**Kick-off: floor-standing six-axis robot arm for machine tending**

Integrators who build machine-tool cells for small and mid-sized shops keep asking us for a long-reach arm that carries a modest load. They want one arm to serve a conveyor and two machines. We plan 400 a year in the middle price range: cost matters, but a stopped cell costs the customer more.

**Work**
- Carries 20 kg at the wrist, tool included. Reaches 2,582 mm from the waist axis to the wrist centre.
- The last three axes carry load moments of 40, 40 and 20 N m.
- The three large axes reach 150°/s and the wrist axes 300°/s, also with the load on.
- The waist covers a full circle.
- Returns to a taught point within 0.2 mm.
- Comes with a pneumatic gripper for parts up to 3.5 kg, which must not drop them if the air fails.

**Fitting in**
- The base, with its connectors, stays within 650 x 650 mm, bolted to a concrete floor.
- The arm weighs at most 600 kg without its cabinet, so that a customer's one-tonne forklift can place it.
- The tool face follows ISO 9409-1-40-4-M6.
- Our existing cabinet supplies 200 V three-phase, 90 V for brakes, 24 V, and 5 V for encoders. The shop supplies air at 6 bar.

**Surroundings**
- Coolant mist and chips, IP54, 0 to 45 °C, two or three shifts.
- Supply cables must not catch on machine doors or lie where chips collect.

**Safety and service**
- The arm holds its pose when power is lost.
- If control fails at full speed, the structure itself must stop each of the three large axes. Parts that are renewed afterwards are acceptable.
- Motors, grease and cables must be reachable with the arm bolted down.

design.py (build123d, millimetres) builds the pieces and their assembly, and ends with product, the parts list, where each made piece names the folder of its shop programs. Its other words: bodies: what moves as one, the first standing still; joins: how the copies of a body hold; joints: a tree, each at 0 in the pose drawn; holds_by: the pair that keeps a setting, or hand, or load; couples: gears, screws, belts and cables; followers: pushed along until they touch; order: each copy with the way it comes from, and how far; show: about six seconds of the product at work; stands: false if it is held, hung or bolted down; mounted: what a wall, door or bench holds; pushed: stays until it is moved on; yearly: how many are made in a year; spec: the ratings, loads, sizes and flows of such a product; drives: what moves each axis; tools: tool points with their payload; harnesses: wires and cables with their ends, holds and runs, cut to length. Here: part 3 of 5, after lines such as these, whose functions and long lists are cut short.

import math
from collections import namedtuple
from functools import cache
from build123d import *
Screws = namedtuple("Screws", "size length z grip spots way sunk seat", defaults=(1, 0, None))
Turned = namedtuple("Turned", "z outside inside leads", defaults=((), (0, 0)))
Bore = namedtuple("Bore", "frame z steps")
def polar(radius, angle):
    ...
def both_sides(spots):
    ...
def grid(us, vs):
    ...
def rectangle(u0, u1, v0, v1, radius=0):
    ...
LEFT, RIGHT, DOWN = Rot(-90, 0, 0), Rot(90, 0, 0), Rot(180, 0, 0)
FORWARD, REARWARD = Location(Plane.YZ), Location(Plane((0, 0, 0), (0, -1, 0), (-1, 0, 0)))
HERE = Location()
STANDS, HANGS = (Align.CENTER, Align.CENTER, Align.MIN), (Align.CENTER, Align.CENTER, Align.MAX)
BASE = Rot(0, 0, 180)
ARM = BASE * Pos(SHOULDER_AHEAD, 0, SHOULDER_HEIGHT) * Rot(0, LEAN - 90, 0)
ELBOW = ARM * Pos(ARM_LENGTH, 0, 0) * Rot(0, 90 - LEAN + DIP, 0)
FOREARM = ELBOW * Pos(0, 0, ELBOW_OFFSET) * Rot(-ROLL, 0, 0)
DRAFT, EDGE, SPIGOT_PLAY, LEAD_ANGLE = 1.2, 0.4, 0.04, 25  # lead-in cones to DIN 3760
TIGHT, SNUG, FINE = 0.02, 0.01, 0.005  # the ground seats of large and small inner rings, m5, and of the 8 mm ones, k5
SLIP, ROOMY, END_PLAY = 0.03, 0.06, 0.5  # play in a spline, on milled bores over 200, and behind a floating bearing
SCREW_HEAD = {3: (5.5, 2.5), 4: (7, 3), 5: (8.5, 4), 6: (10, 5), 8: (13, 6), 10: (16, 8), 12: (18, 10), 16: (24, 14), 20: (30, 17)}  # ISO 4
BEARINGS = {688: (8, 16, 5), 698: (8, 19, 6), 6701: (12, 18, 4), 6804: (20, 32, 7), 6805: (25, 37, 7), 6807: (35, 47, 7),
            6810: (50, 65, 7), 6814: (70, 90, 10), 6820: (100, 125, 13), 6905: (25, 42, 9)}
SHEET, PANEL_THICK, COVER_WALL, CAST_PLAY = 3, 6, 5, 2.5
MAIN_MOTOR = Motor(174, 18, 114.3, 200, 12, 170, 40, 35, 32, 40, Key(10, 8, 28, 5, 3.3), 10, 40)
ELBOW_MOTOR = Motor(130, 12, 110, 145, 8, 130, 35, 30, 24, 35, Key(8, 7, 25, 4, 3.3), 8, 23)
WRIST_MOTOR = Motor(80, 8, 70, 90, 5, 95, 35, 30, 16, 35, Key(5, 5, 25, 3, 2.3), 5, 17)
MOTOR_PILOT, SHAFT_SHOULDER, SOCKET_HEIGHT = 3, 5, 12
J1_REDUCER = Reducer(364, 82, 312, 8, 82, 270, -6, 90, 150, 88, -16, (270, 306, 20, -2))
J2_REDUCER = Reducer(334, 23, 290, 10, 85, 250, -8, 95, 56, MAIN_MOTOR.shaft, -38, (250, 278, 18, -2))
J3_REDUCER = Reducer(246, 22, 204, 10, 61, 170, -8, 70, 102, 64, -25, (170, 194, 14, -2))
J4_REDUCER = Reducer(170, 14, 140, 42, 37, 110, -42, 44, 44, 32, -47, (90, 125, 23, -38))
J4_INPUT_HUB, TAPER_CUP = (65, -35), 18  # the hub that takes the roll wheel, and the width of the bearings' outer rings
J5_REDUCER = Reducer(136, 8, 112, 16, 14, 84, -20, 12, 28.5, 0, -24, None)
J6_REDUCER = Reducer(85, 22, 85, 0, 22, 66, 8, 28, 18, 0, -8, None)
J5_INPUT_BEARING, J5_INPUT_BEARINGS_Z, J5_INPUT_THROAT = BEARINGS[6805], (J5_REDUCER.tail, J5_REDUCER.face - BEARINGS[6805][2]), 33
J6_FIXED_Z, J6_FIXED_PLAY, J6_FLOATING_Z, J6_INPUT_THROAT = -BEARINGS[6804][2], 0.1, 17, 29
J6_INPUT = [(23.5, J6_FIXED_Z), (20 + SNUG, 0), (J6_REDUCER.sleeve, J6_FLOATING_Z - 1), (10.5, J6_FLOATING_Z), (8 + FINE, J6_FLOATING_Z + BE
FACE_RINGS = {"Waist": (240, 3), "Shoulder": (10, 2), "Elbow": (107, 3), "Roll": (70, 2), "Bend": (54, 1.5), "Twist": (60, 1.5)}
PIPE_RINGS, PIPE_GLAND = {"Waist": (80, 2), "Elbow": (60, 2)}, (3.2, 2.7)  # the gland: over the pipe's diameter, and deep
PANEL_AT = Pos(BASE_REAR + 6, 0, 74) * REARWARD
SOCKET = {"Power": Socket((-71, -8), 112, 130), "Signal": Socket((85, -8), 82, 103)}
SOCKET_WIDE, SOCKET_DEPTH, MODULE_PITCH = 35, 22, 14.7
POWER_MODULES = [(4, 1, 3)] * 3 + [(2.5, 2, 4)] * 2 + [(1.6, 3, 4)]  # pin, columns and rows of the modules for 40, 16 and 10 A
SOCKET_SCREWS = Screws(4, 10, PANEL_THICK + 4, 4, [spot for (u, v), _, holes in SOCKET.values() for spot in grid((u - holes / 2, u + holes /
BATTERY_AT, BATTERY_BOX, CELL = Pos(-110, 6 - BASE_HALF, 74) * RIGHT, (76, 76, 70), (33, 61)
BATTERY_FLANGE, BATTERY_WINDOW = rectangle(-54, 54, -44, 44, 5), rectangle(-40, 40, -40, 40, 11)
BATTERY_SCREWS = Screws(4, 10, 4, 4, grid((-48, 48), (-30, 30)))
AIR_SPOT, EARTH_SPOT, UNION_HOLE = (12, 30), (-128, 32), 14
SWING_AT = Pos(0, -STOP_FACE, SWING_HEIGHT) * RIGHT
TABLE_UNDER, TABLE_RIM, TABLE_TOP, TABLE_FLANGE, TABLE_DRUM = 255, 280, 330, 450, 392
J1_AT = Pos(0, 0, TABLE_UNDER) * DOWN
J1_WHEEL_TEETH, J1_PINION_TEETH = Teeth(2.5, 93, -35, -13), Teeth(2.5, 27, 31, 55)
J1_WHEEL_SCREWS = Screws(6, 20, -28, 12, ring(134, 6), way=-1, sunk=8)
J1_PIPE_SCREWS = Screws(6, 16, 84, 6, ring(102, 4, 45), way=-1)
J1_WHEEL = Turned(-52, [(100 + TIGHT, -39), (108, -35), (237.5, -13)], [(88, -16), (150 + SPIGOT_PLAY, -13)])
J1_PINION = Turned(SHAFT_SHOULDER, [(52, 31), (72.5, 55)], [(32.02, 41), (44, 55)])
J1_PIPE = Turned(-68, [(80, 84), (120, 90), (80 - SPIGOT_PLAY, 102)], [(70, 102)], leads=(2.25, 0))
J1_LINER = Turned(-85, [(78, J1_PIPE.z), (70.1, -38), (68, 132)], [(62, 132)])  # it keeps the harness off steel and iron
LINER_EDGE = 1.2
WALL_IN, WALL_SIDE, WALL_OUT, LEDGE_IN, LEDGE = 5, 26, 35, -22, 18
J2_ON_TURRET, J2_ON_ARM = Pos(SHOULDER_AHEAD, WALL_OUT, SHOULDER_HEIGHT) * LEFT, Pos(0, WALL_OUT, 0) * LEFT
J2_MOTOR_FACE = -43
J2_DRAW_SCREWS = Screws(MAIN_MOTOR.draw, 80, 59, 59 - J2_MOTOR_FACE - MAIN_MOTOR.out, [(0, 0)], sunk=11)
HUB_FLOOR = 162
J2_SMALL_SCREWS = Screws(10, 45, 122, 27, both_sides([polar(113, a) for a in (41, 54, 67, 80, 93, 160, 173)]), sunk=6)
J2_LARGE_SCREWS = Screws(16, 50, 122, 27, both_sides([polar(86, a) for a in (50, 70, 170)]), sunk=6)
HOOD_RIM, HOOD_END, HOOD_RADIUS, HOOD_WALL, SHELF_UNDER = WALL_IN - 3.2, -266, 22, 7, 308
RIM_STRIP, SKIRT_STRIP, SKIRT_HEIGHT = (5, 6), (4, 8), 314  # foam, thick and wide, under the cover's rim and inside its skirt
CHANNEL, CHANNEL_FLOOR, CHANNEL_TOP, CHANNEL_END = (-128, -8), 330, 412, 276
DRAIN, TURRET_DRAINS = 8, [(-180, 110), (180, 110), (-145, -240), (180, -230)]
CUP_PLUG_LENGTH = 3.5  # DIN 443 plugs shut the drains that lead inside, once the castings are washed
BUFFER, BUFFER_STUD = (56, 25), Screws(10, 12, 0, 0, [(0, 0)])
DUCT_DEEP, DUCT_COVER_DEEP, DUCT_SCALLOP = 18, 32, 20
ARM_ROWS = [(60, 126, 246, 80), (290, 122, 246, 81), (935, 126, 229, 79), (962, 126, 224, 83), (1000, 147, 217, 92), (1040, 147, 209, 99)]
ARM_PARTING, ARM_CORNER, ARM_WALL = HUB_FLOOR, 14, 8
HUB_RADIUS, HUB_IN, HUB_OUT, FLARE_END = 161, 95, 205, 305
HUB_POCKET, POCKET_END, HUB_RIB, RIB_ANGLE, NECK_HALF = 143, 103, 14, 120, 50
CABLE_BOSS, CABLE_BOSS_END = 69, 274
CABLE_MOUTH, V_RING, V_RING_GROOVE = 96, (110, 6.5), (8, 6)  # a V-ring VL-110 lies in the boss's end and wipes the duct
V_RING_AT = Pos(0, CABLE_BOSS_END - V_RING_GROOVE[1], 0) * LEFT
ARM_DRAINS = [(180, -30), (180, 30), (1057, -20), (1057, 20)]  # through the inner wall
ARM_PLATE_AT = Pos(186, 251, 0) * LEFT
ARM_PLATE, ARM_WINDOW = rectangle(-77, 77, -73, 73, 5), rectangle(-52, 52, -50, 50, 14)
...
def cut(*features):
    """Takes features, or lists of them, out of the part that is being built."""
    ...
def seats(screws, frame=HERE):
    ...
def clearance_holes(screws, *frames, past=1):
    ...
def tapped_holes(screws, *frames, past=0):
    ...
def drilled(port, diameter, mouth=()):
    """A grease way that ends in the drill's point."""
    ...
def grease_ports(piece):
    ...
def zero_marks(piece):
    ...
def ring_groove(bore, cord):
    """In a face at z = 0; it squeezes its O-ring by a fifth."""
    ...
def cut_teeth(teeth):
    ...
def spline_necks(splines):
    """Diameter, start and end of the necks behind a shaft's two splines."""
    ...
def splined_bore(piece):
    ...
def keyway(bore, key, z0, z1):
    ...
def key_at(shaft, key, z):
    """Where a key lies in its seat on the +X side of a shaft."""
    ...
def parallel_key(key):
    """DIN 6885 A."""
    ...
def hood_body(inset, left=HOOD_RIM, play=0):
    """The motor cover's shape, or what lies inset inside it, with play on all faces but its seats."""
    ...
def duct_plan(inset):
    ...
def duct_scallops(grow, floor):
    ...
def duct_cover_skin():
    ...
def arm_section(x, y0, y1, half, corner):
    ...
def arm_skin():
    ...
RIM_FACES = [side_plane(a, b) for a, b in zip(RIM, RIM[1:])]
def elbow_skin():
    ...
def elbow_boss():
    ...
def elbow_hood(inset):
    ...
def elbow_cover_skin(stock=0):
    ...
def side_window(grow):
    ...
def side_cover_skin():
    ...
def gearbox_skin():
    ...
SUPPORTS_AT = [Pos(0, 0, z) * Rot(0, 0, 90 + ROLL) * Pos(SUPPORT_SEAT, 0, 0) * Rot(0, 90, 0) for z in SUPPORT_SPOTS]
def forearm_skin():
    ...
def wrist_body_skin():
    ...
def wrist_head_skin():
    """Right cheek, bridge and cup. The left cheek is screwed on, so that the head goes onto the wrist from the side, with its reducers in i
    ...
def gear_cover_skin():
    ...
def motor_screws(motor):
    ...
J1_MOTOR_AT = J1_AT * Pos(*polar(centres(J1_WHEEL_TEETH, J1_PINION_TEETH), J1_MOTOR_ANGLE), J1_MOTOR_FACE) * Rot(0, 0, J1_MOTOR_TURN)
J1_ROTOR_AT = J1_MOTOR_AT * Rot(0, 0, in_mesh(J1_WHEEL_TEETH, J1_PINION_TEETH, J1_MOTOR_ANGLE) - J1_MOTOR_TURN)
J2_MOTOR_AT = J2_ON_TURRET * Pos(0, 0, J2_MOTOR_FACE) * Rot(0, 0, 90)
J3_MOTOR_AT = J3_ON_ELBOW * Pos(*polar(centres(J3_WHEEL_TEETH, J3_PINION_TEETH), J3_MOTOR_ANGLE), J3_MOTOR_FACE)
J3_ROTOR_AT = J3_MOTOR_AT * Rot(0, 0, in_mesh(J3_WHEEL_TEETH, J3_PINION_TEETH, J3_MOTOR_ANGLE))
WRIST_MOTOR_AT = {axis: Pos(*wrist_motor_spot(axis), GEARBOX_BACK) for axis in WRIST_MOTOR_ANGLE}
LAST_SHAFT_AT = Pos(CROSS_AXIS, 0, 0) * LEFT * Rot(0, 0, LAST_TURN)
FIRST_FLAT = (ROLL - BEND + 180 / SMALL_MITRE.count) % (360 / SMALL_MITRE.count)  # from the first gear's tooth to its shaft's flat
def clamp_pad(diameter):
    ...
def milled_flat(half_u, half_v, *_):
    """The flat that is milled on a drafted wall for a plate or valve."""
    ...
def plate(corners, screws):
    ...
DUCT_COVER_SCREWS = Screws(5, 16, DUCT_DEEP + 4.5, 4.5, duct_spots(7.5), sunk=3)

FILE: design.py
def duct_cover_room():
    with BuildPart() as room:
        add(drafted(duct_plan(COVER_WALL + 1), DUCT_DEEP, DUCT_DEEP + DUCT_COVER_DEEP - COVER_WALL, 0, (0, 3), draft=3))
        cut(duct_scallops(COVER_WALL + 1, DUCT_DEEP))
    return room.part


def make_duct_cover():
    with BuildPart() as cover:
        add(duct_cover_skin())
        cut(duct_cover_room())
        cut(clearance_holes(DUCT_COVER_SCREWS))
    return cover.part


def flanged(piece, screws):
    with BuildPart() as part:
        add(turned(piece))
        cut(clearance_holes(screws, past=0))
    return part.part


def wheel(piece, teeth, screws):
    with BuildPart() as gear:
        add(turned(piece))
        cut(clearance_holes(screws))
        cut_teeth(teeth)
    return gear.part


def keyed_gear(piece, teeth, bore, key):
    with BuildPart() as gear:
        add(turned(piece))
        keyway(bore, key, piece.z, piece.outside[-1][1])
        cut_teeth(teeth)
    return gear.part


def make_waist_pipe():
    return flanged(J1_PIPE, J1_PIPE_SCREWS)


def make_waist_liner():
    return turned(J1_LINER, LINER_EDGE)


def make_waist_wheel():
    return wheel(J1_WHEEL, J1_WHEEL_TEETH, J1_WHEEL_SCREWS)


def make_waist_pinion():
    return keyed_gear(J1_PINION, J1_PINION_TEETH, MAIN_MOTOR.shaft, MAIN_MOTOR.key)


# ---- Lower arm

HUB_BORE = Bore(LEFT, HUB_IN, [(J2_REDUCER.body + 6, 124), (J2_REDUCER.carrier + ROOMY, WALL_OUT + J2_REDUCER.face, 0.8)])
TOP_HUB_BORE = Bore(J3_ON_ARM, TOP_HUB_IN - ELBOW_LEFT, [(J3_REDUCER.carrier, J3_REDUCER.face, 0.8), (60, TOP_HUB_FLOOR - ELBOW_LEFT + 4)])
TOP_HUB_SEAT = Bore(J3_ON_ARM, TOP_HUB_FLOOR - ELBOW_LEFT + 4, [(158, TOP_HUB_FLOOR - ELBOW_LEFT), (60 + PIPE_GLAND[0], TOP_HUB_FLOOR - ELBOW_LEFT - PIPE_GLAND[1])])


@cache
def arm_room():
    rows = [(max(x, 160), y0 + ARM_WALL, y1 - ARM_WALL, half - ARM_WALL) for x, y0, y1, half in ARM_ROWS]
    with BuildPart() as room:
        loft([arm_section(*row, ARM_CORNER - ARM_WALL) for row in rows], ruled=True)
        add(prism(outline(both_sides([(158, -108, 8), (270, -72, 8)])), 128, HUB_OUT - 10, LEFT))
        add(prism(outline(rectangle(0, 190, 10 - NECK_HALF, NECK_HALF - 10, 8)), HUB_FLOOR + 4, 235, LEFT))
        add(prism(outline(rectangle(POCKET_END + 12, 180, -68, 68, 8)), HUB_FLOOR - 16, 232, LEFT))
        add(spun([(0, HUB_FLOOR - 10), (CABLE_BOSS - 11, HUB_FLOOR - 10), (CABLE_BOSS - 11, CABLE_BOSS_END - 24), (CABLE_MOUTH / 2, CABLE_BOSS_END - 12),
                  (CABLE_MOUTH / 2, CABLE_BOSS_END + 10), (0, CABLE_BOSS_END + 10)], LEFT))
        add(prism(outline(ARM_HATCH_WINDOW), -20, 10, ARM_HATCH_AT))
        add(prism(outline(ARM_WINDOW), -30, 10, ARM_PLATE_AT))
        add(prism(outline(rectangle(1020, 1110, -50, 50, 8)), TOP_HUB_FLOOR + 2, 201, LEFT))
        add(prism(outline(HUB_WINDOW), TOP_HUB_FLOOR + 2 - HUB_COVER_AT.position.Y, 10, HUB_COVER_AT))
        cut([prism(clamp_pad(SMALL_CLAMP), -60, 0, place) for place in ARM_CLAMPS_AT],
            prism(disc(EARTH_BOSS), -60, 0, ARM_EARTH_AT))
    return room.part


def make_lower_arm():
    with BuildPart() as arm:
        add(arm_skin())
        cut(arm_room())
        cut([bored(bore) for bore in (HUB_BORE, TOP_HUB_BORE, TOP_HUB_SEAT)])
        cut([prism(disc(DRAIN, spot), HUB_IN, TOP_HUB_FLOOR + 4, LEFT) for spot in ARM_DRAINS],
            clearance_holes(J2_SMALL_SCREWS, J2_ON_ARM, past=0),
            clearance_holes(J2_LARGE_SCREWS, J2_ON_ARM, past=0),
            clearance_holes(J3_CARRIER_SCREWS, J3_ON_ARM),
            tapped_holes(J3_PIPE_SCREWS, J3_ON_ARM),
            tapped_holes(ARM_PLATE_SCREWS, ARM_PLATE_AT),
            tapped_holes(HUB_COVER_SCREWS, HUB_COVER_AT),
            tapped_holes(HUB_SPARE_SCREWS, HUB_COVER_AT),
            tapped_holes(ARM_HATCH_SCREWS, ARM_HATCH_AT),
            tapped_holes(CLAMP_SCREWS[SMALL_CLAMP], *ARM_CLAMPS_AT),
            tapped_holes(EARTH_SCREWS, ARM_EARTH_AT),
            V_RING_AT * sleeve(V_RING[0], V_RING[0] + 2 * V_RING_GROOVE[0], 0, V_RING_GROOVE[1]),
            grease_ports("Lower arm"),
            zero_marks("Lower arm"))
        cut([drilled(way, HUB_WAY, [(HUB_WAY_SPOT[0], -HUB_WAY_SPOT[1])]) for way in HUB_WAYS])
    return arm.part


def make_arm_plate():
    return plate(ARM_PLATE, ARM_PLATE_SCREWS)


def make_arm_hatch():
    return plate(ARM_HATCH, ARM_HATCH_SCREWS)


def make_hub_cover():
    with BuildPart() as cover:
        add(plate(HUB_COVER, HUB_COVER_SCREWS))
        cut(prism(disc(HUB_COVER_HOLE, HUB_COVER_PLUG), 0, SHEET))
    return cover.part


# ---- Elbow

ELBOW_BORE = Bore(J3_ON_ELBOW, 0, [(J3_REDUCER.body + ROOMY, -11, 0.8), (194, -40), (BEARINGS[6814][1], J3_BEARING_Z - END_PLAY, 0.5), (85, -53.5),
                                   (80, J3_SEAL_Z, 1), (66, SEAL_BOSS_END - ELBOW_LEFT - 1)])
ELBOW_PINION_BORE = Bore(J3_MOTOR_AT, 0, [(ELBOW_MOTOR.pilot, MOTOR_PILOT + 1), (62, 52)])
RIM_SCREWS = [Screws(6, 16, 5, 5, [*grid((19,), (-68, 0, 68)), *grid((68, 168, 262), (-110, 110))], sunk=3),
              Screws(6, 16, 5, 5, [*grid((84,), (-102, 102)), *grid((164,), (-88, 0, 88))], sunk=3)]
AIR_OUTLET = Screws(12, 20, 0, 0, [(0, 0)], sunk=3)
VALVE_FLAT, VALVE_HOLE = milled_flat(VALVE[0] / 2, VALVE[1] / 2), 19


@cache
def elbow_room():
    front, side = ELBOW_FRONT - ELBOW_WALL, ELBOW_HALF - ELBOW_WALL
    with BuildPart() as room:
        add(prism(side_view([(front, TUB_HEEL[1] + TUB_WALL, 44), (front, 320), (-305, 320), (TUB_HEEL[0] + TUB_WALL, TUB_HEEL[1] + TUB_WALL, 60)]), -side, ELBOW_LEFT - 4 - TUB_WALL, LEFT))
        add(prism(side_view(rectangle(-150, front, 154, 320, 6)), 0, side, LEFT))
        cut(elbow_boss(),
            prism(outline(rectangle(-68, 68, -68, 90, 14)), 0, 70, J3_MOTOR_AT),
            prism(clamp_pad(SMALL_CLAMP), -70, 0, ELBOW_CLAMP_AT))
        add(prism(side_window(0), -30, 10, SIDE_COVER_AT))
        add(prism(outline(FRONT_WINDOW), GEARBOX_BACK - ELBOW_WALL - 6, GEARBOX_BACK + 10, J4_ON_ELBOW))
    return room.part


def make_elbow_housing():
    with BuildPart() as elbow:
        add(elbow_skin())
        cut(elbow_room(),
            prism(side_window(18), 0, 5, SIDE_COVER_AT),
            prism(outline(VALVE_FLAT), 0, 5, VALVE_AT),
            prism(disc(ELBOW_BOSS + 1), ELBOW_LEFT, BULGE_TOP, LEFT),
            prism(disc(VALVE_HOLE, VALVE_SOCKET), -ELBOW_WALL, 0, VALVE_AT))
        cut([bored(bore) for bore in (ELBOW_BORE, ELBOW_PINION_BORE)])
        cut([prism(disc(DOWEL[0], spot), GEARBOX_BACK - DOWEL[1] / 2, GEARBOX_BACK, J4_ON_ELBOW) for spot in GEARBOX_DOWELS])
        cut(tapped_holes(J3_CASE_SCREWS, J3_ON_ELBOW),
            tapped_holes(motor_screws(ELBOW_MOTOR), J3_MOTOR_AT),
            tapped_holes(GEARBOX_SCREWS, J4_ON_ELBOW),
            tapped_holes(SIDE_COVER_SCREWS, SIDE_COVER_AT),
            tapped_holes(VALVE_SCREWS, VALVE_AT),
            tapped_holes(CLAMP_SCREWS[SMALL_CLAMP], ELBOW_CLAMP_AT),
            clearance_holes(AIR_OUTLET, AIR_OUTLET_AT),
            tapped_holes(AIR_OUTLET, AIR_OUTLET_AT),
            tapped_holes(RIM_SCREWS[0], Location(RIM_FACES[0])),
            tapped_holes(RIM_SCREWS[1], Location(RIM_FACES[1])),
            grease_ports("Elbow housing"),
            zero_marks("Elbow housing"))
    return elbow.part


def make_elbow_cover():
    with BuildPart() as cover:
        add(elbow_cover_skin())
        cut(elbow_hood(COVER_WALL))
        for screws, face in zip(RIM_SCREWS, RIM_FACES):
            cut(clearance_holes(screws, Location(face)))
    return cover.part


def side_cover_room():
    return drafted(side_window(4 - COVER_WALL), 0, SIDE_COVER_DEEP - COVER_WALL, 0, (0, 17), draft=2)


def make_side_cover():
    with BuildPart() as cover:
        add(side_cover_skin())
        cut(side_cover_room())
        cut(clearance_holes(SIDE_COVER_SCREWS))
    return cover.part


def make_stop_pad():
    with BuildPart() as pad:
        Box(*STOP_PAD, align=STANDS)
    return pad.part


def make_elbow_pipe():
    return flanged(J3_PIPE, J3_PIPE_SCREWS)


def make_elbow_liner():
    return turned(J3_LINER, LINER_EDGE)


def make_elbow_wheel():
    return wheel(J3_WHEEL, J3_WHEEL_TEETH, J3_WHEEL_SCREWS)


def make_elbow_pinion():
    return keyed_gear(J3_PINION, J3_PINION_TEETH, ELBOW_MOTOR.shaft, ELBOW_MOTOR.key)


# ---- Gearbox and forearm

GEARBOX_BORE = Bore(HERE, 0, [(J4_REDUCER.body, -J4_REDUCER.back - 1, 0.8), (84, -92), (BEARINGS[6804][1], J6_WHEEL.z - END_PLAY), (27, J6_WHEEL.z - 1.5)])
PINION_BORES = [Bore(WRIST_MOTOR_AT[axis], 0, [(WRIST_MOTOR.pilot, MOTOR_PILOT + 0.5, 0.5), (55, max(teeth.z1, 44) + 1.5)]) for axis, teeth in WRIST_PINION_TEETH.items()]

def make_gearbox():
    with BuildPart() as box:
        add(gearbox_skin())
        cut([bored(bore) for bore in (GEARBOX_BORE, *PINION_BORES)])
        cut([prism(disc(DOWEL[0], spot), GEARBOX_BACK, GEARBOX_BACK + GEARBOX_PLATE) for spot in GEARBOX_DOWELS])
        cut(prism(pin_slot(DOWEL[0], GEARBOX_DOWELS[1]), GEARBOX_BACK, GEARBOX_BACK + DOWEL_SLOT_DEEP),
            clearance_holes(GEARBOX_SCREWS),
            tapped_holes(J4_CASE_SCREWS),
            tapped_holes(SUPPORT_SCREWS, GEARBOX_SUPPORT_AT),
            tapped_holes(motor_screws(WRIST_MOTOR), *WRIST_MOTOR_AT.values()),
            grease_ports("Gearbox"),
            zero_marks("Gearbox"))
    return box.part


def wrist_pinion(axis):
    return keyed_gear(WRIST_PINION[axis], WRIST_PINION_TEETH[axis], WRIST_MOTOR.shaft, WRIST_MOTOR.key)


def make_roll_pinion():
    return wrist_pinion(4)


def make_bend_pinion():
    return wrist_pinion(5)


def make_twist_pinion():
    return wrist_pinion(6)


def make_roll_wheel():
    return wheel(J4_WHEEL, WRIST_WHEEL_TEETH[4], J4_WHEEL_SCREWS)


def splined_gear(name, piece, teeth):
    with BuildPart() as gear:
        add(turned(piece))
        cut(splined_bore(name))
        cut_teeth(teeth)
    return gear.part


def make_bend_wheel():
    return splined_gear("Bend wheel", J5_WHEEL, WRIST_WHEEL_TEETH[5])


def make_twist_wheel():
    return splined_gear("Twist wheel", J6_WHEEL, WRIST_WHEEL_TEETH[6])


def make_forearm_adapter():
    with BuildPart() as adapter:
        add(turned(ADAPTER))
        cut(clearance_holes(J4_OUTPUT_SCREWS),
            tapped_holes(TUBE_SCREWS),
            zero_marks("Forearm adapter"))
    return adapter.part


def forearm_room(past=1):
    inside = TUBE / 2 - 1 - TUBE_WALL
    return spun([(0, TUBE_TAIL - past), (ROOT_BORE / 2, TUBE_TAIL - past), (ROOT_BORE / 2, ROOT_TAPER[0]), (inside, ROOT_TAPER[1]),
                 (inside, TUBE_END - 36, 8), (32, TUBE_END - 20, 4),
                 (FOREARM_THROAT / 2, TUBE_END - 18), (FOREARM_THROAT / 2, TUBE_NOSE + past), (0, TUBE_NOSE + past)])


def make_forearm():
    with BuildPart() as tube:
        add(forearm_skin())
        cut(forearm_room())
        cut(clearance_holes(TUBE_SCREWS),
            tapped_holes(WRIST_SCREWS, Pos(0, 0, WRIST_Z)),
            tapped_holes(SUPPORT_SCREWS, *SUPPORTS_AT),
            tapped_holes(CLAMP_SCREWS[SLEEVE], SLEEVE_CLAMP_AT))
    return tube.part


def splined_shaft(piece, splines):
    with BuildPart() as shaft:
        add(turned(piece))
        for teeth, (neck, z0, z1) in zip(splines, spline_necks(splines)):
            cut(sleeve(neck, 2 * neck, z0, z1))
            cut_teeth(teeth)
    return shaft.part


def make_drive_tube():
    return splined_shaft(DRIVE_TUBE, TUBE_SPLINES)


def make_drive_rod():
    return splined_shaft(DRIVE_ROD, ROD_SPLINES)


# ---- Wrist

NOSE_BORE = Bore(FORWARD, BODY_BARREL + 1, [(END_CAP[0], END_CAP[1]), (CHAMBER, -LARGE_MITRE.back), (BEARINGS[6805][1], PAIR_GAPS[6805][1]), (33, -60)])
NECK_BORE = Bore(FORWARD, WRIST_SEAT, [(WRIST_SPIGOT, TUBE_NOSE + 1 - WRIST_Z, 0.5), (BEARINGS[6905][1], -131.5, 1), (38, -67),
                                       (BEARINGS[6805][1], PAIR_GAPS[6805][0] + WAVE_WASHERS[6805].fitted)])
BEND_INPUT_BORE = Bore(LEFT, -BODY_HALF, [(50, -12, 0.5)])
TRUNNION_BORE = Bore(LEFT, BODY_HALF, [(TRUNNION.outside[1][0] + 1, TRUNNION.outside[0][1]), (30, 15, 0.5)])


def make_wrist_body():
    with BuildPart() as body:
        add(wrist_body_skin())
        cut([bored(bore) for bore in (NOSE_BORE, NECK_BORE, BEND_INPUT_BORE, TRUNNION_BORE)])
        cut(*[clearance_holes(screws, FORWARD) for screws in WRIST_SCREW_SEATS],
            clearance_holes(J5_HUB_SCREWS, J5_AT),
            prism(disc(J5_DOWEL[0]), -J5_DOWEL[1] / 2, 0, J5_AT * J5_DOWEL_AT),
            tapped_holes(TRUNNION_SCREWS, LEFT),
            grease_ports("Wrist body"),
            zero_marks("Wrist body"))
    return body.part


CHEEK_BORE = Bore(HERE, CHEEK_OUT, [(BEARINGS[6810][1] - TIGHT, CHEEK_BEARING_Z, 0.5), (CHEEK_SEAL[1], CHEEK_SEAL_Z), (56, CHEEK_IN - 1)])
CARTRIDGE_BORE = Bore(LAST_SHAFT_AT, CHEEK_IN, [(30, 3, 0.5)])
CHEEK_RECESS = Bore(Pos(CROSS_AXIS, 0, 0), CHEEK_IN, [(35, CARTRIDGE.outside[2][1] + END_PLAY)])
IDLER_HOLE = Bore(Pos(IDLER_AXIS, 0, 0), CHEEK_OUT, [(8, IDLER_PIN.z - END_PLAY)])
BEND_BORE = Bore(LEFT, -CHEEK_OUT, [(J5_REDUCER.body, 1 - CHEEK_IN, 0.5)])
TWIST_BORE = Bore(FORWARD, HEAD_END, [(J6_REDUCER.outside, J6_SEAT, 0.5), (BEARINGS[6804][1], J6_SEAT + J6_FIXED_Z - J6_FIXED_PLAY, 0.5),
                                      (J6_INPUT_THROAT, CROSS_AXIS + 2)])


def make_wrist_head():
    with BuildPart() as head:
        add(wrist_head_skin())
        cut(prism(outline(CHEEK_SEAT), CHEEK_IN, CHEEK_OUT, LEFT))
        cut([bored(bore) for bore in (CARTRIDGE_BORE, BEND_BORE, TWIST_BORE)])
        cut(tapped_holes(J5_CASE_SCREWS, J5_AT),
            tapped_holes(J6_CASE_SCREWS, J6_AT),
            tapped_holes(CHEEK_SCREWS, LEFT),
            grease_ports("Wrist head"),
            zero_marks("Wrist head"))
    return head.part


def cheek_slot():
    with BuildSketch() as slot:
        with Locations((CROSS_AXIS, 0)):
            SlotOverall(*CHEEK_SLOT)
    return slot.sketch


def make_wrist_cheek():
    with BuildPart() as cheek:
        add(prism(outline(CHEEK), CHEEK_IN, CHEEK_OUT))
        cut([bored(bore) for bore in (CHEEK_BORE, CHEEK_RECESS, IDLER_HOLE)], prism(cheek_slot(), CHEEK_IN, CHEEK_OUT))
        cut(clearance_holes(CHEEK_SCREWS),
            tapped_holes(GEAR_COVER_SCREWS),
            tapped_holes(GEAR_COVER_TIP_SCREWS))
    return cheek.part


def gear_cover_room():
    with BuildPart() as room:
        add(drafted(outline(both_sides([(-30, -36, 28), (30, -32, 40), (87, -15, 13)])), CHEEK_OUT, GEAR_COVER_TOP, 0))
        add(Pos(0, 0, -COVER_WALL) * gear_cover_skin(), mode=Mode.INTERSECT)
    return room.part


def make_gear_cover():
    with BuildPart() as cover:
        add(gear_cover_skin())
        cut(gear_cover_room())
        cut(clearance_holes(GEAR_COVER_SCREWS),
            clearance_holes(GEAR_COVER_TIP_SCREWS),
            grease_ports("Gear cover"))
    return cover.part


def make_bend_cover():
    return flanged(BEND_COVER, J5_CASE_SCREWS)


def flat(mitre, z0, z1, angle=0):
    """The flat that drives a mitre gear."""
    cut(prism(outline(rectangle(mitre.flat, mitre.bore, -mitre.bore, mitre.bore)), z0, z1, Rot(0, 0, angle)))


def circlip_groove():
    return sleeve(CIRCLIP_GROOVE[0], LARGE_MITRE.hub, CIRCLIP_Z, CIRCLIP_Z + CIRCLIP_GROOVE[1])


def make_bend_spindle():
    with BuildPart() as spindle:
        add(turned(J5_SPINDLE))
        flat(LARGE_MITRE, -LARGE_MITRE.back, 0)
        cut(circlip_groove(), splined_bore("Bend spindle"))
    return spindle.part


def make_twist_spindle():
    with BuildPart() as spindle:
        add(turned(J6_SPINDLE))
        flat(SMALL_MITRE, -SMALL_MITRE.back, 0)
        cut(tapped_holes(MITRE_SCREWS), splined_bore("Twist spindle"))
    return spindle.part


def gear_shaft(name, flat_angle):
    with BuildPart() as shaft:
        add(turned(GEAR_SHAFT[name]))
        flat(SMALL_MITRE, 0, SMALL_MITRE.back, flat_angle)
        cut(tapped_holes(MITRE_SCREWS, DOWN))
        cut_teeth(SIDE_TEETH[name])
    return shaft.part


def make_first_gear_shaft():
    return gear_shaft("first", FIRST_FLAT)


def make_last_gear_shaft():
    return gear_shaft("last", 0)


def make_idler():
    with BuildPart() as gear:
        add(turned(IDLER))
        cut_teeth(SIDE_TEETH["idler"])
    return gear.part


def make_idler_pin():
    with BuildPart() as pin:
        add(turned(IDLER_PIN))
        cut(tapped_holes(IDLER_SCREWS))
    return pin.part


def make_trunnion():
    return flanged(TRUNNION, TRUNNION_SCREWS)


def make_cartridge():
    return turned(CARTRIDGE)


def make_tool_flange():
    with BuildPart() as flange:
        add(flanged(TOOL_FLANGE, FLANGE_SCREWS))
        cut(tapped_holes(TOOL_SCREWS), zero_marks("Tool flange"))
        cut(prism(disc(TOOL_PIN[0], TOOL_PIN_SPOT), FLANGE_FACE - TOOL_PIN[1] / 2, FLANGE_FACE))
    return flange.part


# ---- Tool

WEDGE = [(-WEDGE_FOOT, FLANGE_FACE), (WEDGE_FOOT, FLANGE_FACE), (WEDGE_FOOT, FLANGE_FACE + WEDGE_RISE - WEDGE_FOOT),
         (6 - WEDGE_FOOT, FLANGE_FACE + WEDGE_RISE + WEDGE_FOOT - 6), (-WEDGE_FOOT, FLANGE_FACE + WEDGE_RISE + WEDGE_FOOT - 6)]
WEDGE_PILOT = (25 - SPIGOT_PLAY, 5)
FINGER = [(v, u, r) for u, v, r in both_sides([(0, FINGER_WIDTH / 2, 0), (FINGER_LENGTH - 30, FINGER_WIDTH / 2, 10), (FINGER_LENGTH, 22, 6)])]


def make_tool_wedge():
    with BuildPart() as wedge:
        add(prism(side_view(WEDGE), -WEDGE_WIDTH / 2, WEDGE_WIDTH / 2, LEFT))
        add(prism(disc(WEDGE_PILOT[0]), FLANGE_FACE - WEDGE_PILOT[1], FLANGE_FACE))
        cut(prism(pin_slot(TOOL_PIN[0], TOOL_PIN_SPOT), FLANGE_FACE, FLANGE_FACE + TOOL_PIN[1] / 2 + 1))
        cut(clearance_holes(TOOL_SCREWS),
            tapped_holes(GRIPPER_SCREWS, GRIPPER_AT))
    return wedge.part


def make_finger():
    with BuildPart() as finger:
        add(prism(outline(FINGER), -JAW[0] / 2, JAW[0] / 2, FORWARD))
        cut(prism(outline(rectangle(-FINGER_WIDTH, FINGER_WIDTH, FINGER_FOOT, 2 * FINGER_LENGTH)), -JAW[0], JAW[0] / 2 - FINGER_THICK, FORWARD))
        cut(clearance_holes(FINGER_SCREWS),
            clearance_holes(FINGER_PAD_SCREWS, FINGER_PAD_AT))
    return finger.part


def finger_pad_blank():
    return prism(outline(rectangle(-FINGER_PAD[0] / 2, FINGER_PAD[0] / 2, PAD_TOE, PAD_TOE + FINGER_PAD[1], 6)), -FINGER_PAD[2], 0)


def make_finger_pad():
    with BuildPart() as pad:
        add(finger_pad_blank())
        with BuildSketch(Plane.YZ):
            with Locations(*[(v, -FINGER_PAD[2]) for v in PAD_GROOVES]):
                RegularPolygon(PAD_GROOVE, 4)
        extrude(amount=FINGER_PAD[0], both=True, mode=Mode.SUBTRACT)
        cut(tapped_holes(FINGER_PAD_SCREWS))
    return pad.part


# ---- Bought parts

@cache
def cap_screw(size, length):
    head, key = SCREW_HEAD[size]
    with BuildPart() as screw:
        add(spun([(0, -length), (size / 2 - 0.6, -length), (size / 2, 0.6 - length), (size / 2, 0), (head / 2, 0), (head / 2, 0.9 * size), (0.44 * head, size), (0, size)]))
        with BuildSketch(Plane.XY.offset(size)):
            RegularPolygon(key / 2, 6, major_radius=False)
        extrude(amount=-0.55 * size, mode=Mode.SUBTRACT)
    return screw.part


def screwed(screws, *frames):
    return [seat * cap_screw(screws.size, screws.length) for frame in frames for seat in seats(screws, frame)]


@cache
def sleeve(bore, outside, z0, z1):
    return spun(rectangle(bore / 2, outside / 2, z0, z1))


def dowel(diameter, length):
    return turned(Turned(0, [(diameter, length)]))


def end_washer(screws):
    return sleeve(*END_WASHER[:2], screws.z - END_WASHER[2], screws.z)


def mitre_shim(mitre):
    return sleeve(*(LARGE_SHIM if mitre is LARGE_MITRE else RING_SPACER), -mitre.back, SHIM - mitre.back)


@cache
def wave_washer(size):
    """Three waves, a little higher than the gap from z = 0 that they are fitted in."""
    wave = WAVE_WASHERS[size]
    middle, swing = (wave.fitted - wave.thick) / 2, (wave.fitted + WAVE_SQUEEZE - wave.thick) / 2
    rims = [Edge.make_spline([(*polar(diameter / 2, angle), middle + polar(swing, 3 * angle)[0]) for angle in range(0, 360, 10)], periodic=True)
            for diameter in (wave.bore, wave.outside)]
    with BuildPart() as washer:
        add(Solid.extrude(Face.make_surface_from_curves(*rims), (0, 0, wave.thick)))
    return washer.part


def make_shoulder_buffer():
    diameter, height = BUFFER
    return spun([(0, -BUFFER_STUD.length), (BUFFER_STUD.size / 2, -BUFFER_STUD.length), (BUFFER_STUD.size / 2, 0), (diameter / 2, 0), (diameter / 2, height, 2), (0, height)])


@cache
def make_cup_plug():
    return turned(Turned(-CUP_PLUG_LENGTH, [(DRAIN + 0.1, 0)], [(0, 0.75 - CUP_PLUG_LENGTH), (DRAIN - 1.5, 0)]))


def make_v_ring():
    (shaft, high), fitted = V_RING, CHANNEL_END - V_RING_AT.position.Y
    return spun([(shaft / 2 + r, z) for r, z in ((0, 0), (high - 1, 0), (high - 1, 3.4), (1.6, 3.8), (high, fitted - 0.6), (high - 0.4, fitted + 0.2), (0, 5))])


def make_rim_strip():
    """Like the O-rings, both strips are drawn at their free size, in the middle of their gap."""
    thick, wide = RIM_STRIP
    left = (WALL_IN + HOOD_RIM + thick) / 2
    with BuildPart() as strip:
        add(hood_body((HOOD_WALL - wide) / 2, left))
        cut(hood_body((HOOD_WALL + wide) / 2, WALL_OUT))
        split(bisect_by=Plane.XZ.offset(thick - left), keep=Keep.BOTTOM)
    return strip.part


def make_skirt_strip():
    thick, wide = SKIRT_STRIP
    with BuildPart() as strip:
        add(hood_body(HOOD_WALL - (CAST_PLAY + thick) / 2, (WALL_IN + HOOD_RIM - RIM_STRIP[0]) / 2, CAST_PLAY))
        cut(hood_body(HOOD_WALL - (CAST_PLAY - thick) / 2, WALL_IN, CAST_PLAY))
        split(bisect_by=Plane.XY.offset(SKIRT_HEIGHT))
        split(bisect_by=Plane.XY.offset(SKIRT_HEIGHT + wide), keep=Keep.BOTTOM)
    return strip.part


def make_circlip():
    inner = CIRCLIP_GROOVE[0] / 2
    with BuildPart() as clip:
        with BuildSketch(Plane.XY.offset(CIRCLIP_Z)):
            with Locations((0, 0.5)):
                Circle(inner + 2.3)
            Rectangle(11.6, 2 * inner, align=(Align.CENTER, Align.MAX))
            Circle(inner + 4.2, mode=Mode.INTERSECT)
            Circle(inner, mode=Mode.SUBTRACT)
            Rectangle(3.6, 2 * inner, align=(Align.CENTER, Align.MAX), mode=Mode.SUBTRACT)
            with Locations(*grid((-3.8, 3.8), (-12,))):
                Circle(1, mode=Mode.SUBTRACT)
        extrude(amount=1.2)
    return clip.part


@cache
def make_grease_plug():
    with BuildPart() as plug:
        add(turned(Turned(-PLUG_LENGTH, [(PLUG, 0)])))
        with BuildSketch():
            RegularPolygon(2, 6, major_radius=False)
        extrude(amount=-4, mode=Mode.SUBTRACT)
    return plug.part


def make_blanking_plug():
    neck = HUB_COVER_HOLE / 2
    return spun([(0, -3), (neck - 1, -3), (neck + 0.8, 0), (neck, 0), (neck, SHEET), (neck + 2.5, SHEET), (neck + 2.5, SHEET + 3, 2), (0, SHEET + 3)])


def raceway(bore, outside, width, play=0):
    """The line between a bearing's rings; the row of balls goes with the inner one."""
    land, crest = (bore / 2 + share * (outside - bore) + play for share in (0.16, 0.36))
    return [(land, 0), (land, 0.25 * width - play), (crest, 0.4 * width - play), (crest, 0.6 * width + play), (land, 0.75 * width + play), (land, width)]


def ring_seat(radius, width, inward):
    return [(radius + inward * EDGE, width), (radius, width - EDGE), (radius, EDGE), (radius + inward * EDGE, 0)]


@cache
def inner_ring(bore, outside, width):
    return spun([*ring_seat(bore / 2, width, 1), *raceway(bore, outside, width)])


@cache
def outer_ring(bore, outside, width):
    return spun([*ring_seat(outside / 2, width, -1), *raceway(bore, outside, width, 0.03 + outside / 2000)])


def taper_raceway(bore, outside, play=0):
    return [(bore / 2 + share * (outside - bore) + play, z) for share, z in ((0.3, 0), (0.42, TAPER_CUP))]


@cache
def taper_cone(bore, outside, width):
    """A taper roller bearing's inner ring with its rollers, the wide end up."""
    small, large = map(Vector, taper_raceway(bore, outside))
    first, rib = small + (large - small) / TAPER_CUP, bore / 2 + 0.2 * (outside - bore)
    return spun([*ring_seat(bore / 2, width, 1), (rib - 3, 0), (rib - 3, first.Y + 1), (first.X, first.Y), (large.X, large.Y), (rib, large.Y + 2), (rib, width)])


@cache
def taper_cup(bore, outside, _):
    return spun([*ring_seat(outside / 2, TAPER_CUP, -1), *taper_raceway(bore, outside, 0.09)])


def lip_seal(shaft, outside, width):
    """DIN 3760 A."""
    section = [(0.93, 0), (1, 0.1), (1, 0.9), (0.93, 1), (0.72, 1), (0.72, 0.28), (0.3, 0.28), (0.3, 0.95), (0.2, 0.95), (0, 0.72), (0.2, 0.28), (0.2, 0)]
    return spun([(shaft / 2 + r * (outside - shaft) / 2, z * width) for r, z in section])


def o_ring(bore, cord):
    with BuildPart() as seal:
        Torus((bore + cord) / 2, cord / 2)
    return seal.part


def motor_ring(motor):
    return round(motor.pilot) + 2, 1.5 if motor is WRIST_MOTOR else 3


def case_ring(reducer):
    return reducer.body - 4, 2.5


def motor_across(motor):
    """Half the width over the flats of the motor's eight-sided body."""
    return min(motor.flange / 2 - 1, (motor.circle - SCREW_HEAD[motor.screw][0]) / 2 - 2)


def motor_sockets(motor):
    """The mouths of the power and the encoder socket: at the back of the small motors, on the side of the large ones."""
    length = motor.stator + motor.brake + motor.encoder
    if motor is WRIST_MOTOR:
        return [Pos(0, v, -length - SOCKET_HEIGHT) * DOWN for v in (-16, 16)]
    return [Pos(motor_across(motor) + SOCKET_HEIGHT, 0, 2 * motor.socket - 30 - motor.stator) * Rot(0, 90, 0), Pos(45 + SOCKET_HEIGHT, 0, motor.encoder / 2 - length) * Rot(0, 90, 0)]


@cache
def motor_stator(motor):
    with BuildPart() as stator:
        with BuildSketch():
            Rectangle(motor.flange, motor.flange)
            Circle(motor.circle / 2 + 1.2 * motor.screw, mode=Mode.INTERSECT)
        extrude(amount=-motor.plate)
        with BuildSketch():
            RegularPolygon(motor_across(motor), 8, major_radius=False, rotation=22.5)
        extrude(amount=-motor.stator)
        add(turned(Turned(-1, [(motor.pilot - SPIGOT_PLAY, MOTOR_PILOT)])))
        if motor is not WRIST_MOTOR:
            add(prism(disc(motor.socket), -SOCKET_HEIGHT - 1, 0, motor_sockets(motor)[0]))
        cut(bored(Bore(HERE, MOTOR_PILOT, [(1.25 * motor.shaft + 0.4, -20), (0.56 * motor.flange + 1, 10 - motor.stator), (motor.shaft + 0.4, -motor.stator)])),
            ring_groove(*motor_ring(motor)))
        cut(clearance_holes(motor_screws(motor)))
    return stator.part


@cache
def motor_rotor(motor):
    with BuildPart() as rotor:
        add(turned(Turned(-motor.stator - motor.brake - 10, [(36, -motor.stator - motor.brake - 8), (motor.shaft, -motor.stator - 9), (0.6 * motor.flange, -motor.stator - 3),
                                                             (motor.shaft, 11 - motor.stator), (0.56 * motor.flange, -20.3), (1.25 * motor.shaft, SHAFT_SHOULDER), (motor.shaft, motor.out)])))
        cut(key_at(motor.shaft, motor.key, (SHAFT_SHOULDER + motor.out) / 2) * parallel_key(motor.key))
        cut(tapped_holes(draw_screws(motor)))
    return rotor.part


def washer_of(motor):
    """Bore, outside, thickness."""
    return {10: (10.5, 40, 6), 8: (8.4, 30, 4), 5: (5.3, 20, 1.5)}[motor.draw]


def draw_screws(motor):
    return Screws(motor.draw, {10: 25, 8: 20, 5: 12}[motor.draw], motor.out + 1 + washer_of(motor)[2], 1 + washer_of(motor)[2], [(0, 0)])


def pinion_washer(motor):
    bore, outside, thick = washer_of(motor)
    return sleeve(bore, outside, motor.out + 1, motor.out + 1 + thick)


def motor_key(motor):
    return key_at(motor.shaft, motor.key, (SHAFT_SHOULDER + motor.out) / 2) * parallel_key(motor.key)


@cache
def motor_brake(motor):
    with BuildPart() as brake:
        with BuildSketch(Plane.XY.offset(-motor.stator)):
            RegularPolygon(motor_across(motor) - 1, 8, major_radius=False, rotation=22.5)
        extrude(amount=-motor.brake)
        cut(bored(Bore(HERE, -motor.stator, [(0.6 * motor.flange + 2, -motor.stator - 9.3), (motor.shaft + 2, -motor.stator - motor.brake)])))
    return brake.part


@cache
def motor_encoder(motor):
    front, across = -motor.stator - motor.brake, min(90, motor.flange - 8)
    with BuildPart() as cap:
        add(turned(Turned(front - motor.encoder, [(across, front)], [(0, front - 14), (across - 12, front)])))
        for mouth, diameter in list(zip(motor_sockets(motor), (motor.socket, 12)))[motor is not WRIST_MOTOR:]:
            add(prism(disc(diameter), -SOCKET_HEIGHT - 2, 0, mouth))
    return cap.part


def main_bearing(reducer):
    bore, outside, width, _ = reducer.bearing
    return bore - SPIGOT_PLAY, outside, width


def main_bearings_z(reducer):
    *_, width, rear = reducer.bearing
    return rear, reducer.end - 10 - width


def reducer_seal(reducer):
    return Pos(0, 0, reducer.end - 1) * DOWN * lip_seal(reducer.carrier, reducer.bearing[1], 8)


FACE_RINGS_AT = {"Waist": [Pos(0, 0, J1_REDUCER.face)], "Shoulder": [Pos(*polar(CARRIER_PORT, side * RIB_ANGLE), J2_REDUCER.face) for side in (-1, 1)],
                 "Elbow": [Pos(0, 0, J3_REDUCER.face)], "Roll": [Pos(0, 0, J4_REDUCER.face)], "Bend": [Pos(0, 0, J5_REDUCER.root) * DOWN], "Twist": [DOWN]}


def face_grooves(joint):
    return [place * ring_groove(*FACE_RINGS[joint]) for place in FACE_RINGS_AT[joint]]


def reducer_case(reducer, through=None, tapped=None, grooves=()):
    body, gap = reducer.body - SPIGOT_PLAY, reducer.carrier + 0.9
    outside = [(body, 0), (reducer.outside, reducer.flange), (body, reducer.end)][:3 if reducer.end > reducer.flange else 2] if reducer.back else [(body, reducer.end)]
    inside = [(reducer.sleeve + 0.9, reducer.root - 0.3), (gap, reducer.end)][reducer.root < 0:]
    if reducer.end > reducer.face:
        inside = [(gap, reducer.face + 0.3), (reducer.sleeve + 0.9, reducer.end)]
    if reducer.bearing:
        (_, race, width), (rear, front) = main_bearing(reducer), main_bearings_z(reducer)
        inside = [(gap, rear), (race, rear + width), (gap, front), (race, reducer.end)][reducer is J4_REDUCER:]
    with BuildPart() as case:
        add(turned(Turned(-reducer.back, outside, inside)))
        if reducer.back:
            cut(sleeve(case_ring(reducer)[0], reducer.body, -6.2, -2.8))
        if through:
            cut(clearance_holes(through, past=0))
        if tapped:
            cut(tapped_holes(tapped))
        if grooves:
            cut(grooves)
    return case.part


def reducer_output(reducer, through=None, tapped=(), inside=None, pilot=(), grooves=()):
    with BuildPart() as carrier:
        add(turned(Turned(reducer.root - 3 * len(pilot), [*pilot, (reducer.carrier - SPIGOT_PLAY, reducer.face)], inside or [(reducer.sleeve + 0.9, reducer.face)])))
        if through:
            cut(clearance_holes(through))
        for screws in tapped:
            cut(tapped_holes(screws))
        if grooves:
            cut(grooves)
    return carrier.part


def make_shoulder_reducer_output():
    with BuildPart() as carrier:
        add(reducer_output(J2_REDUCER, tapped=[J2_SMALL_SCREWS, J2_LARGE_SCREWS], inside=[(J2_REDUCER.sleeve + 0.9, 72), (0, J2_REDUCER.face)], grooves=face_grooves("Shoulder")))
        cut([prism(disc(8), J2_REDUCER.root - J2_REDUCER.face, 0, place) for place in FACE_RINGS_AT["Shoulder"]])  # its grease ports
    return carrier.part


def make_roll_reducer_output():
    (journal, _, width), (rear, front), (hub, hub_end) = main_bearing(J4_REDUCER), main_bearings_z(J4_REDUCER), J4_INPUT_HUB
    outside = [(journal + 10, rear), (journal, front + width), (journal + 10, front + width + 1), (J4_REDUCER.carrier - SPIGOT_PLAY, J4_REDUCER.face)]
    with BuildPart() as carrier:
        add(turned(Turned(J4_REDUCER.root, outside, [(hub + 0.9, hub_end + 1), (J4_REDUCER.sleeve + 0.9, J4_REDUCER.face)])))
        cut(tapped_holes(J4_OUTPUT_SCREWS), face_grooves("Roll"))
    return carrier.part

def make_bend_reducer_output():
    (_, seat, width), (rear, front) = J5_INPUT_BEARING, J5_INPUT_BEARINGS_Z
    inside = [(seat, rear + width), (J5_INPUT_THROAT, front), (seat, J5_REDUCER.face)]
    with BuildPart() as carrier:
        add(reducer_output(J5_REDUCER, tapped=[J5_HUB_SCREWS], inside=inside, pilot=[(50 - SPIGOT_PLAY, J5_REDUCER.root)], grooves=face_grooves("Bend")))
        cut(prism(disc(J5_DOWEL[0] + TIGHT), 0, J5_DOWEL[1] / 2 + 1, J5_DOWEL_AT))
    return carrier.part


def make_twist_reducer_case():
    """Its back is relieved, so that it bears on the outer ring only."""
    return reducer_case(J6_REDUCER, through=J6_CASE_SCREWS, grooves=[*face_grooves("Twist"), prism(disc(J6_INPUT_THROAT), 0, 1)])


def make_twist_reducer_output():
    inside = [(J6_REDUCER.sleeve + 0.9, J6_FLOATING_Z), (BEARINGS[688][1], J6_INPUT[-1][1] + END_PLAY), (0, TOOL_FLANGE.z - 0.5), (40, J6_REDUCER.face)]
    return reducer_output(J6_REDUCER, tapped=[FLANGE_SCREWS], inside=inside)


def hollow_input(reducer, end, screws, *hub):
    with BuildPart() as shaft:
        add(turned(Turned(reducer.tail, [*hub, (reducer.sleeve, end)], [(reducer.bore, end)])))
        cut(tapped_holes(screws))
    return shaft.part


def make_shoulder_reducer_input():
    with BuildPart() as shaft:
        add(turned(Turned(J2_REDUCER.tail, [(J2_REDUCER.sleeve, 70)], [(J2_REDUCER.bore + 0.02, 0), (0, 70)])))
        keyway(MAIN_MOTOR.shaft, MAIN_MOTOR.key, J2_REDUCER.tail, 0)
        cut(clearance_holes(J2_DRAW_SCREWS))
    return shaft.part


def input_mitre_at(reducer, mitre):
    return Pos(0, 0, reducer.tail - mitre.back) * DOWN


def mitre_input(reducer, mitre, steps):
    apex = input_mitre_at(reducer, mitre)
    nose, keeper = (CIRCLIP_NOSE, apex * circlip_groove()) if mitre is LARGE_MITRE else (MITRE_NOSE, tapped_holes(MITRE_SCREWS, apex))
    with BuildPart() as shaft:
        add(turned(Turned(apex.position.Z + nose, [(mitre.bore + SNUG, reducer.tail), *steps])))
        flat(mitre, apex.position.Z, reducer.tail)
        cut(keeper)
    return shaft.part


@cache
def mitre_gear(mitre):
    """The pitch cone's apex is the origin, and the hub points to -Z."""
    cone, module = mitre.module * mitre.count / math.sqrt(2), mitre.module
    on_cone = lambda height, scale=1: (scale * (cone + height) / math.sqrt(2), scale * (height - cone) / math.sqrt(2))
    toe, heel, face, back = 1 - mitre.width / cone, on_cone(-2 * module), -mitre.face, SHIM - mitre.back
    flank = [(-1.2 * module, 0.42 * module), (0, 0.84 * module), (1.2 * module, 1.4 * module)]
    with BuildPart() as gap:
        loft([Face(Wire.make_polygon([(on_cone(h, scale)[0], scale * w, on_cone(h, scale)[1]) for h, w in both_sides(flank)])) for scale in (toe - 0.03, 1.03)])
    with BuildPart() as gear:
        add(spun([(0, back), (mitre.hub / 2, back), (mitre.hub / 2, back + 1), (mitre.hub / 2 + 3, back + 1), (mitre.hub / 2 + 3, heel[1]), heel,
                  on_cone(module), on_cone(module, toe), (on_cone(-2 * module, toe)[0], face), (0, face)]))
        with PolarLocations(0, mitre.count):
            cut(gap.part)
        with BuildSketch():
            Circle((mitre.bore - SNUG) / 2)
            split(bisect_by=Plane.YZ.offset(mitre.flat + 0.02), keep=Keep.BOTTOM)
        extrude(amount=-mitre.back, mode=Mode.SUBTRACT)
    return gear.part


@cache
def harness_clamp(diameter):
    radius = diameter / 2 + CLAMP_BAND
    with BuildPart() as clip:
        with BuildSketch(Plane.XZ):
            Rectangle(diameter / 2 + 18, CLAMP_TAB, align=(Align.MIN, Align.MIN))
            with Locations((0, radius)):
                Circle(radius)
                Circle(diameter / 2, mode=Mode.SUBTRACT)
        extrude(amount=8, both=True)
        cut(clearance_holes(CLAMP_SCREWS[diameter]))
    return clip.part


def panel_socket(socket, pins):
    """A bulkhead housing with its locking lever laid down; pins are (diameter, u, v)."""
    half, mouth, floor = socket.cutout / 2 - 0.5, SOCKET_SCREWS.z + SOCKET_DEPTH, PANEL_THICK + 12
    with BuildPart() as housing:
        add(prism(outline(rectangle(-half - 3, half + 3, -38, 5, 4)), floor - 2, mouth - 6))
        cut(prism(outline(rectangle(1 - half, half - 1, -33, 5)), 0, mouth))
        add(prism(outline(rectangle(-socket.holes / 2 - 5, socket.holes / 2 + 5, -21.5, 21.5, 5)), PANEL_THICK, SOCKET_SCREWS.z))
        add(prism(outline(rectangle(-half, half, -17, 17, 3)), -8, mouth))
        cut(prism(outline(rectangle(2.5 - half, half - 2.5, -14.5, 14.5, 2)), floor, mouth))
        add([prism(disc(diameter, (u, v)), floor, floor + 9) for diameter, u, v in pins])
        cut(clearance_holes(SOCKET_SCREWS, Pos(*socket.spot).inverse()))
    return housing.part


def make_power_socket():
    return panel_socket(SOCKET["Power"], [(pin, module.position.X + place.position.X, place.position.Y)
                                          for module, (pin, columns, rows) in zip(GridLocations(MODULE_PITCH, 0, len(POWER_MODULES), 1), POWER_MODULES)
                                          for place in GridLocations(12 / columns, 27 / rows, columns, rows)])


def make_signal_socket():
    return panel_socket(SOCKET["Signal"], [(1.6, place.position.X, place.position.Y) for place in GridLocations(6.5, 6, 10, 4)])


CELL_SPOTS, BATTERY_FACE = grid((-18, 18), (-18, 18)), BATTERY_SCREWS.z
BATTERY_LID_SCREWS = Screws(8, 14, BATTERY_FACE + 4, 4, [(0, 0)])  # the lid's captive coin screw


def make_battery_box():
    half = BATTERY_BOX[0] / 2
    with BuildPart() as box:
        add(prism(outline(BATTERY_FLANGE), 0, BATTERY_FACE))
        add(prism(outline(rectangle(-half, half, -half, half, 6)), BATTERY_FACE - BATTERY_BOX[2], 0))
        cut([prism(disc(CELL[0] + 1.4, spot), BATTERY_FACE - CELL[1], BATTERY_FACE) for spot in CELL_SPOTS])
        cut(clearance_holes(BATTERY_SCREWS),
            tapped_holes(BATTERY_LID_SCREWS))
    return box.part


def make_battery_lid():
    half, top = BATTERY_BOX[0] / 2, BATTERY_LID_SCREWS.z
    with BuildPart() as lid:
        add(prism(outline(rectangle(-half, half, -half, half, 6)), BATTERY_FACE, top))
        add(turned(Turned(top - BATTERY_LID_SCREWS.length, [(BATTERY_LID_SCREWS.size, top - 1), (22, top + 4)])))
        cut(prism(outline(rectangle(-12, 12, -1.2, 1.2)), top + 1.5, top + 4))
    return lid.part


def make_air_inlet():
    return turned(Turned(-16, [(12, -6), (UNION_HOLE, PANEL_THICK), (19, PANEL_THICK + 6), (14, PANEL_THICK + 18)], [(4, PANEL_THICK + 18)]))


def make_air_outlet():
    with BuildPart() as union:
        add(turned(Turned(-28, [(10, -AIR_OUTLET.length), (AIR_OUTLET.size, 0), (17, 5), (14, 22)], [(4, 16), (0, 22)])))
        add(prism(disc(12), 3, 20, Pos(0, 0, 14) * REARWARD))
        cut(prism(disc(3.6), 0, 20, Pos(0, 0, 14) * REARWARD))
    return union.part


VALVE_PORTS = [(-VALVE[0] / 2 - 14, 8, VALVE[2] / 2), *[(VALVE[0] / 2 + 14, v, VALVE[2] / 2) for v in (-9, 9)]]


def make_valve():
    with BuildPart() as valve:
        Box(*VALVE, align=STANDS)
        chamfer(valve.edges().filter_by(Axis.X), 1.5)
        with Locations(*[Pos(x - math.copysign(7, x), y, z) * FORWARD for x, y, z in VALVE_PORTS]):
            Cylinder(6, 14)
        with Locations(VALVE_SOCKET):
            Cylinder(6, SOCKET_HEIGHT, align=HANGS)
        cut(clearance_holes(VALVE_SCREWS))
    return valve.part


def make_hose_support():
    with BuildPart() as support:
        add(prism(outline(rectangle(-35, 35, -12, 12, 5)), 0, SUPPORT_SCREWS.grip))
        add(Pos(0, 0, SUPPORT_RISE) * FORWARD * turned(Turned(-19, [(SLEEVE + 12, 19)], [(SLEEVE, 19)])))
        add([Pos(0, 0, SUPPORT_RISE) * FORWARD * sleeve(SLEEVE + 2, 2 * SUPPORT_RISE - 1, z, z + 9) for z in (-17, 8)])
        cut(clearance_holes(SUPPORT_SCREWS))
    return support.part


def make_gripper():
    with BuildPart() as gripper:
        Box(*GRIPPER, align=STANDS)
        chamfer(gripper.edges().filter_by(Axis.Z), 6)
        with Locations(*[(side * (JAW_OFFSET - JAW_STROKE / 2), 0, GRIPPER[2]) for side in (-1, 1)]):
            Box(JAW[0] + JAW_STROKE, JAW[1] + 0.1, JAW[2] - 4, align=HANGS, mode=Mode.SUBTRACT)
        for x, y, z in GRIPPER_PORTS:  # push-in elbows
            add(Pos(x, y, z + 14) * RIGHT * sleeve(0, 10, 0, 15))
            add(Pos(x, y, z) * sleeve(0, 12, 0, 21))
        cut(clearance_holes(GRIPPER_SCREWS),
            tapped_holes(SUPPORT_SCREWS, GRIPPER_SUPPORT_AT))
    return gripper.part


def make_gripper_jaw():
    with BuildPart() as jaw:
        Box(*JAW, align=HANGS)
        cut(tapped_holes(FINGER_SCREWS))
    return jaw.part


# ---- Frames in the product

WAIST, SHOULDER, ELBOW_JOINT, GEARBOX = BASE * J1_AT, BASE * J2_ON_TURRET, ELBOW * J3_ON_ELBOW, ELBOW * J4_ON_ELBOW
HUB, TOP, ROLLING = ARM * J2_ON_ARM, ARM * J3_ON_ARM, FOREARM * J4_ON_FOREARM
REAR_PANEL = BASE * PANEL_AT
POWER_SOCKET, SIGNAL_SOCKET = [REAR_PANEL * Pos(*socket.spot) for socket in SOCKET.values()]
BATTERY, SWING_STOP, ARM_HATCH_PLACE = BASE * BATTERY_AT, BASE * SWING_AT, ARM * ARM_HATCH_AT
EARTH_POINTS = [REAR_PANEL * PANEL_EARTH_AT, BASE * BASE_EARTH_AT, ARM * ARM_EARTH_AT]
CUP_PLUGS = [*[BASE * Pos(*spot, TABLE_TOP - 10) for spot in TURRET_DRAINS[2:]],
             *[ARM * LEFT * Pos(*spot, face + 6) * DOWN for spot, face in zip(ARM_DRAINS, (HUB_IN, HUB_IN, TOP_HUB_IN, TOP_HUB_IN))]]
MAIN_MOTORS, MAIN_ROTORS = [BASE * J1_MOTOR_AT, BASE * J2_MOTOR_AT], [BASE * J1_ROTOR_AT, BASE * J2_MOTOR_AT]
SHOULDER_INPUT = MAIN_ROTORS[1] * Pos(0, 0, -J2_MOTOR_FACE)
J3_MOTOR, J3_ROTOR = ELBOW * J3_MOTOR_AT, ELBOW * J3_ROTOR_AT
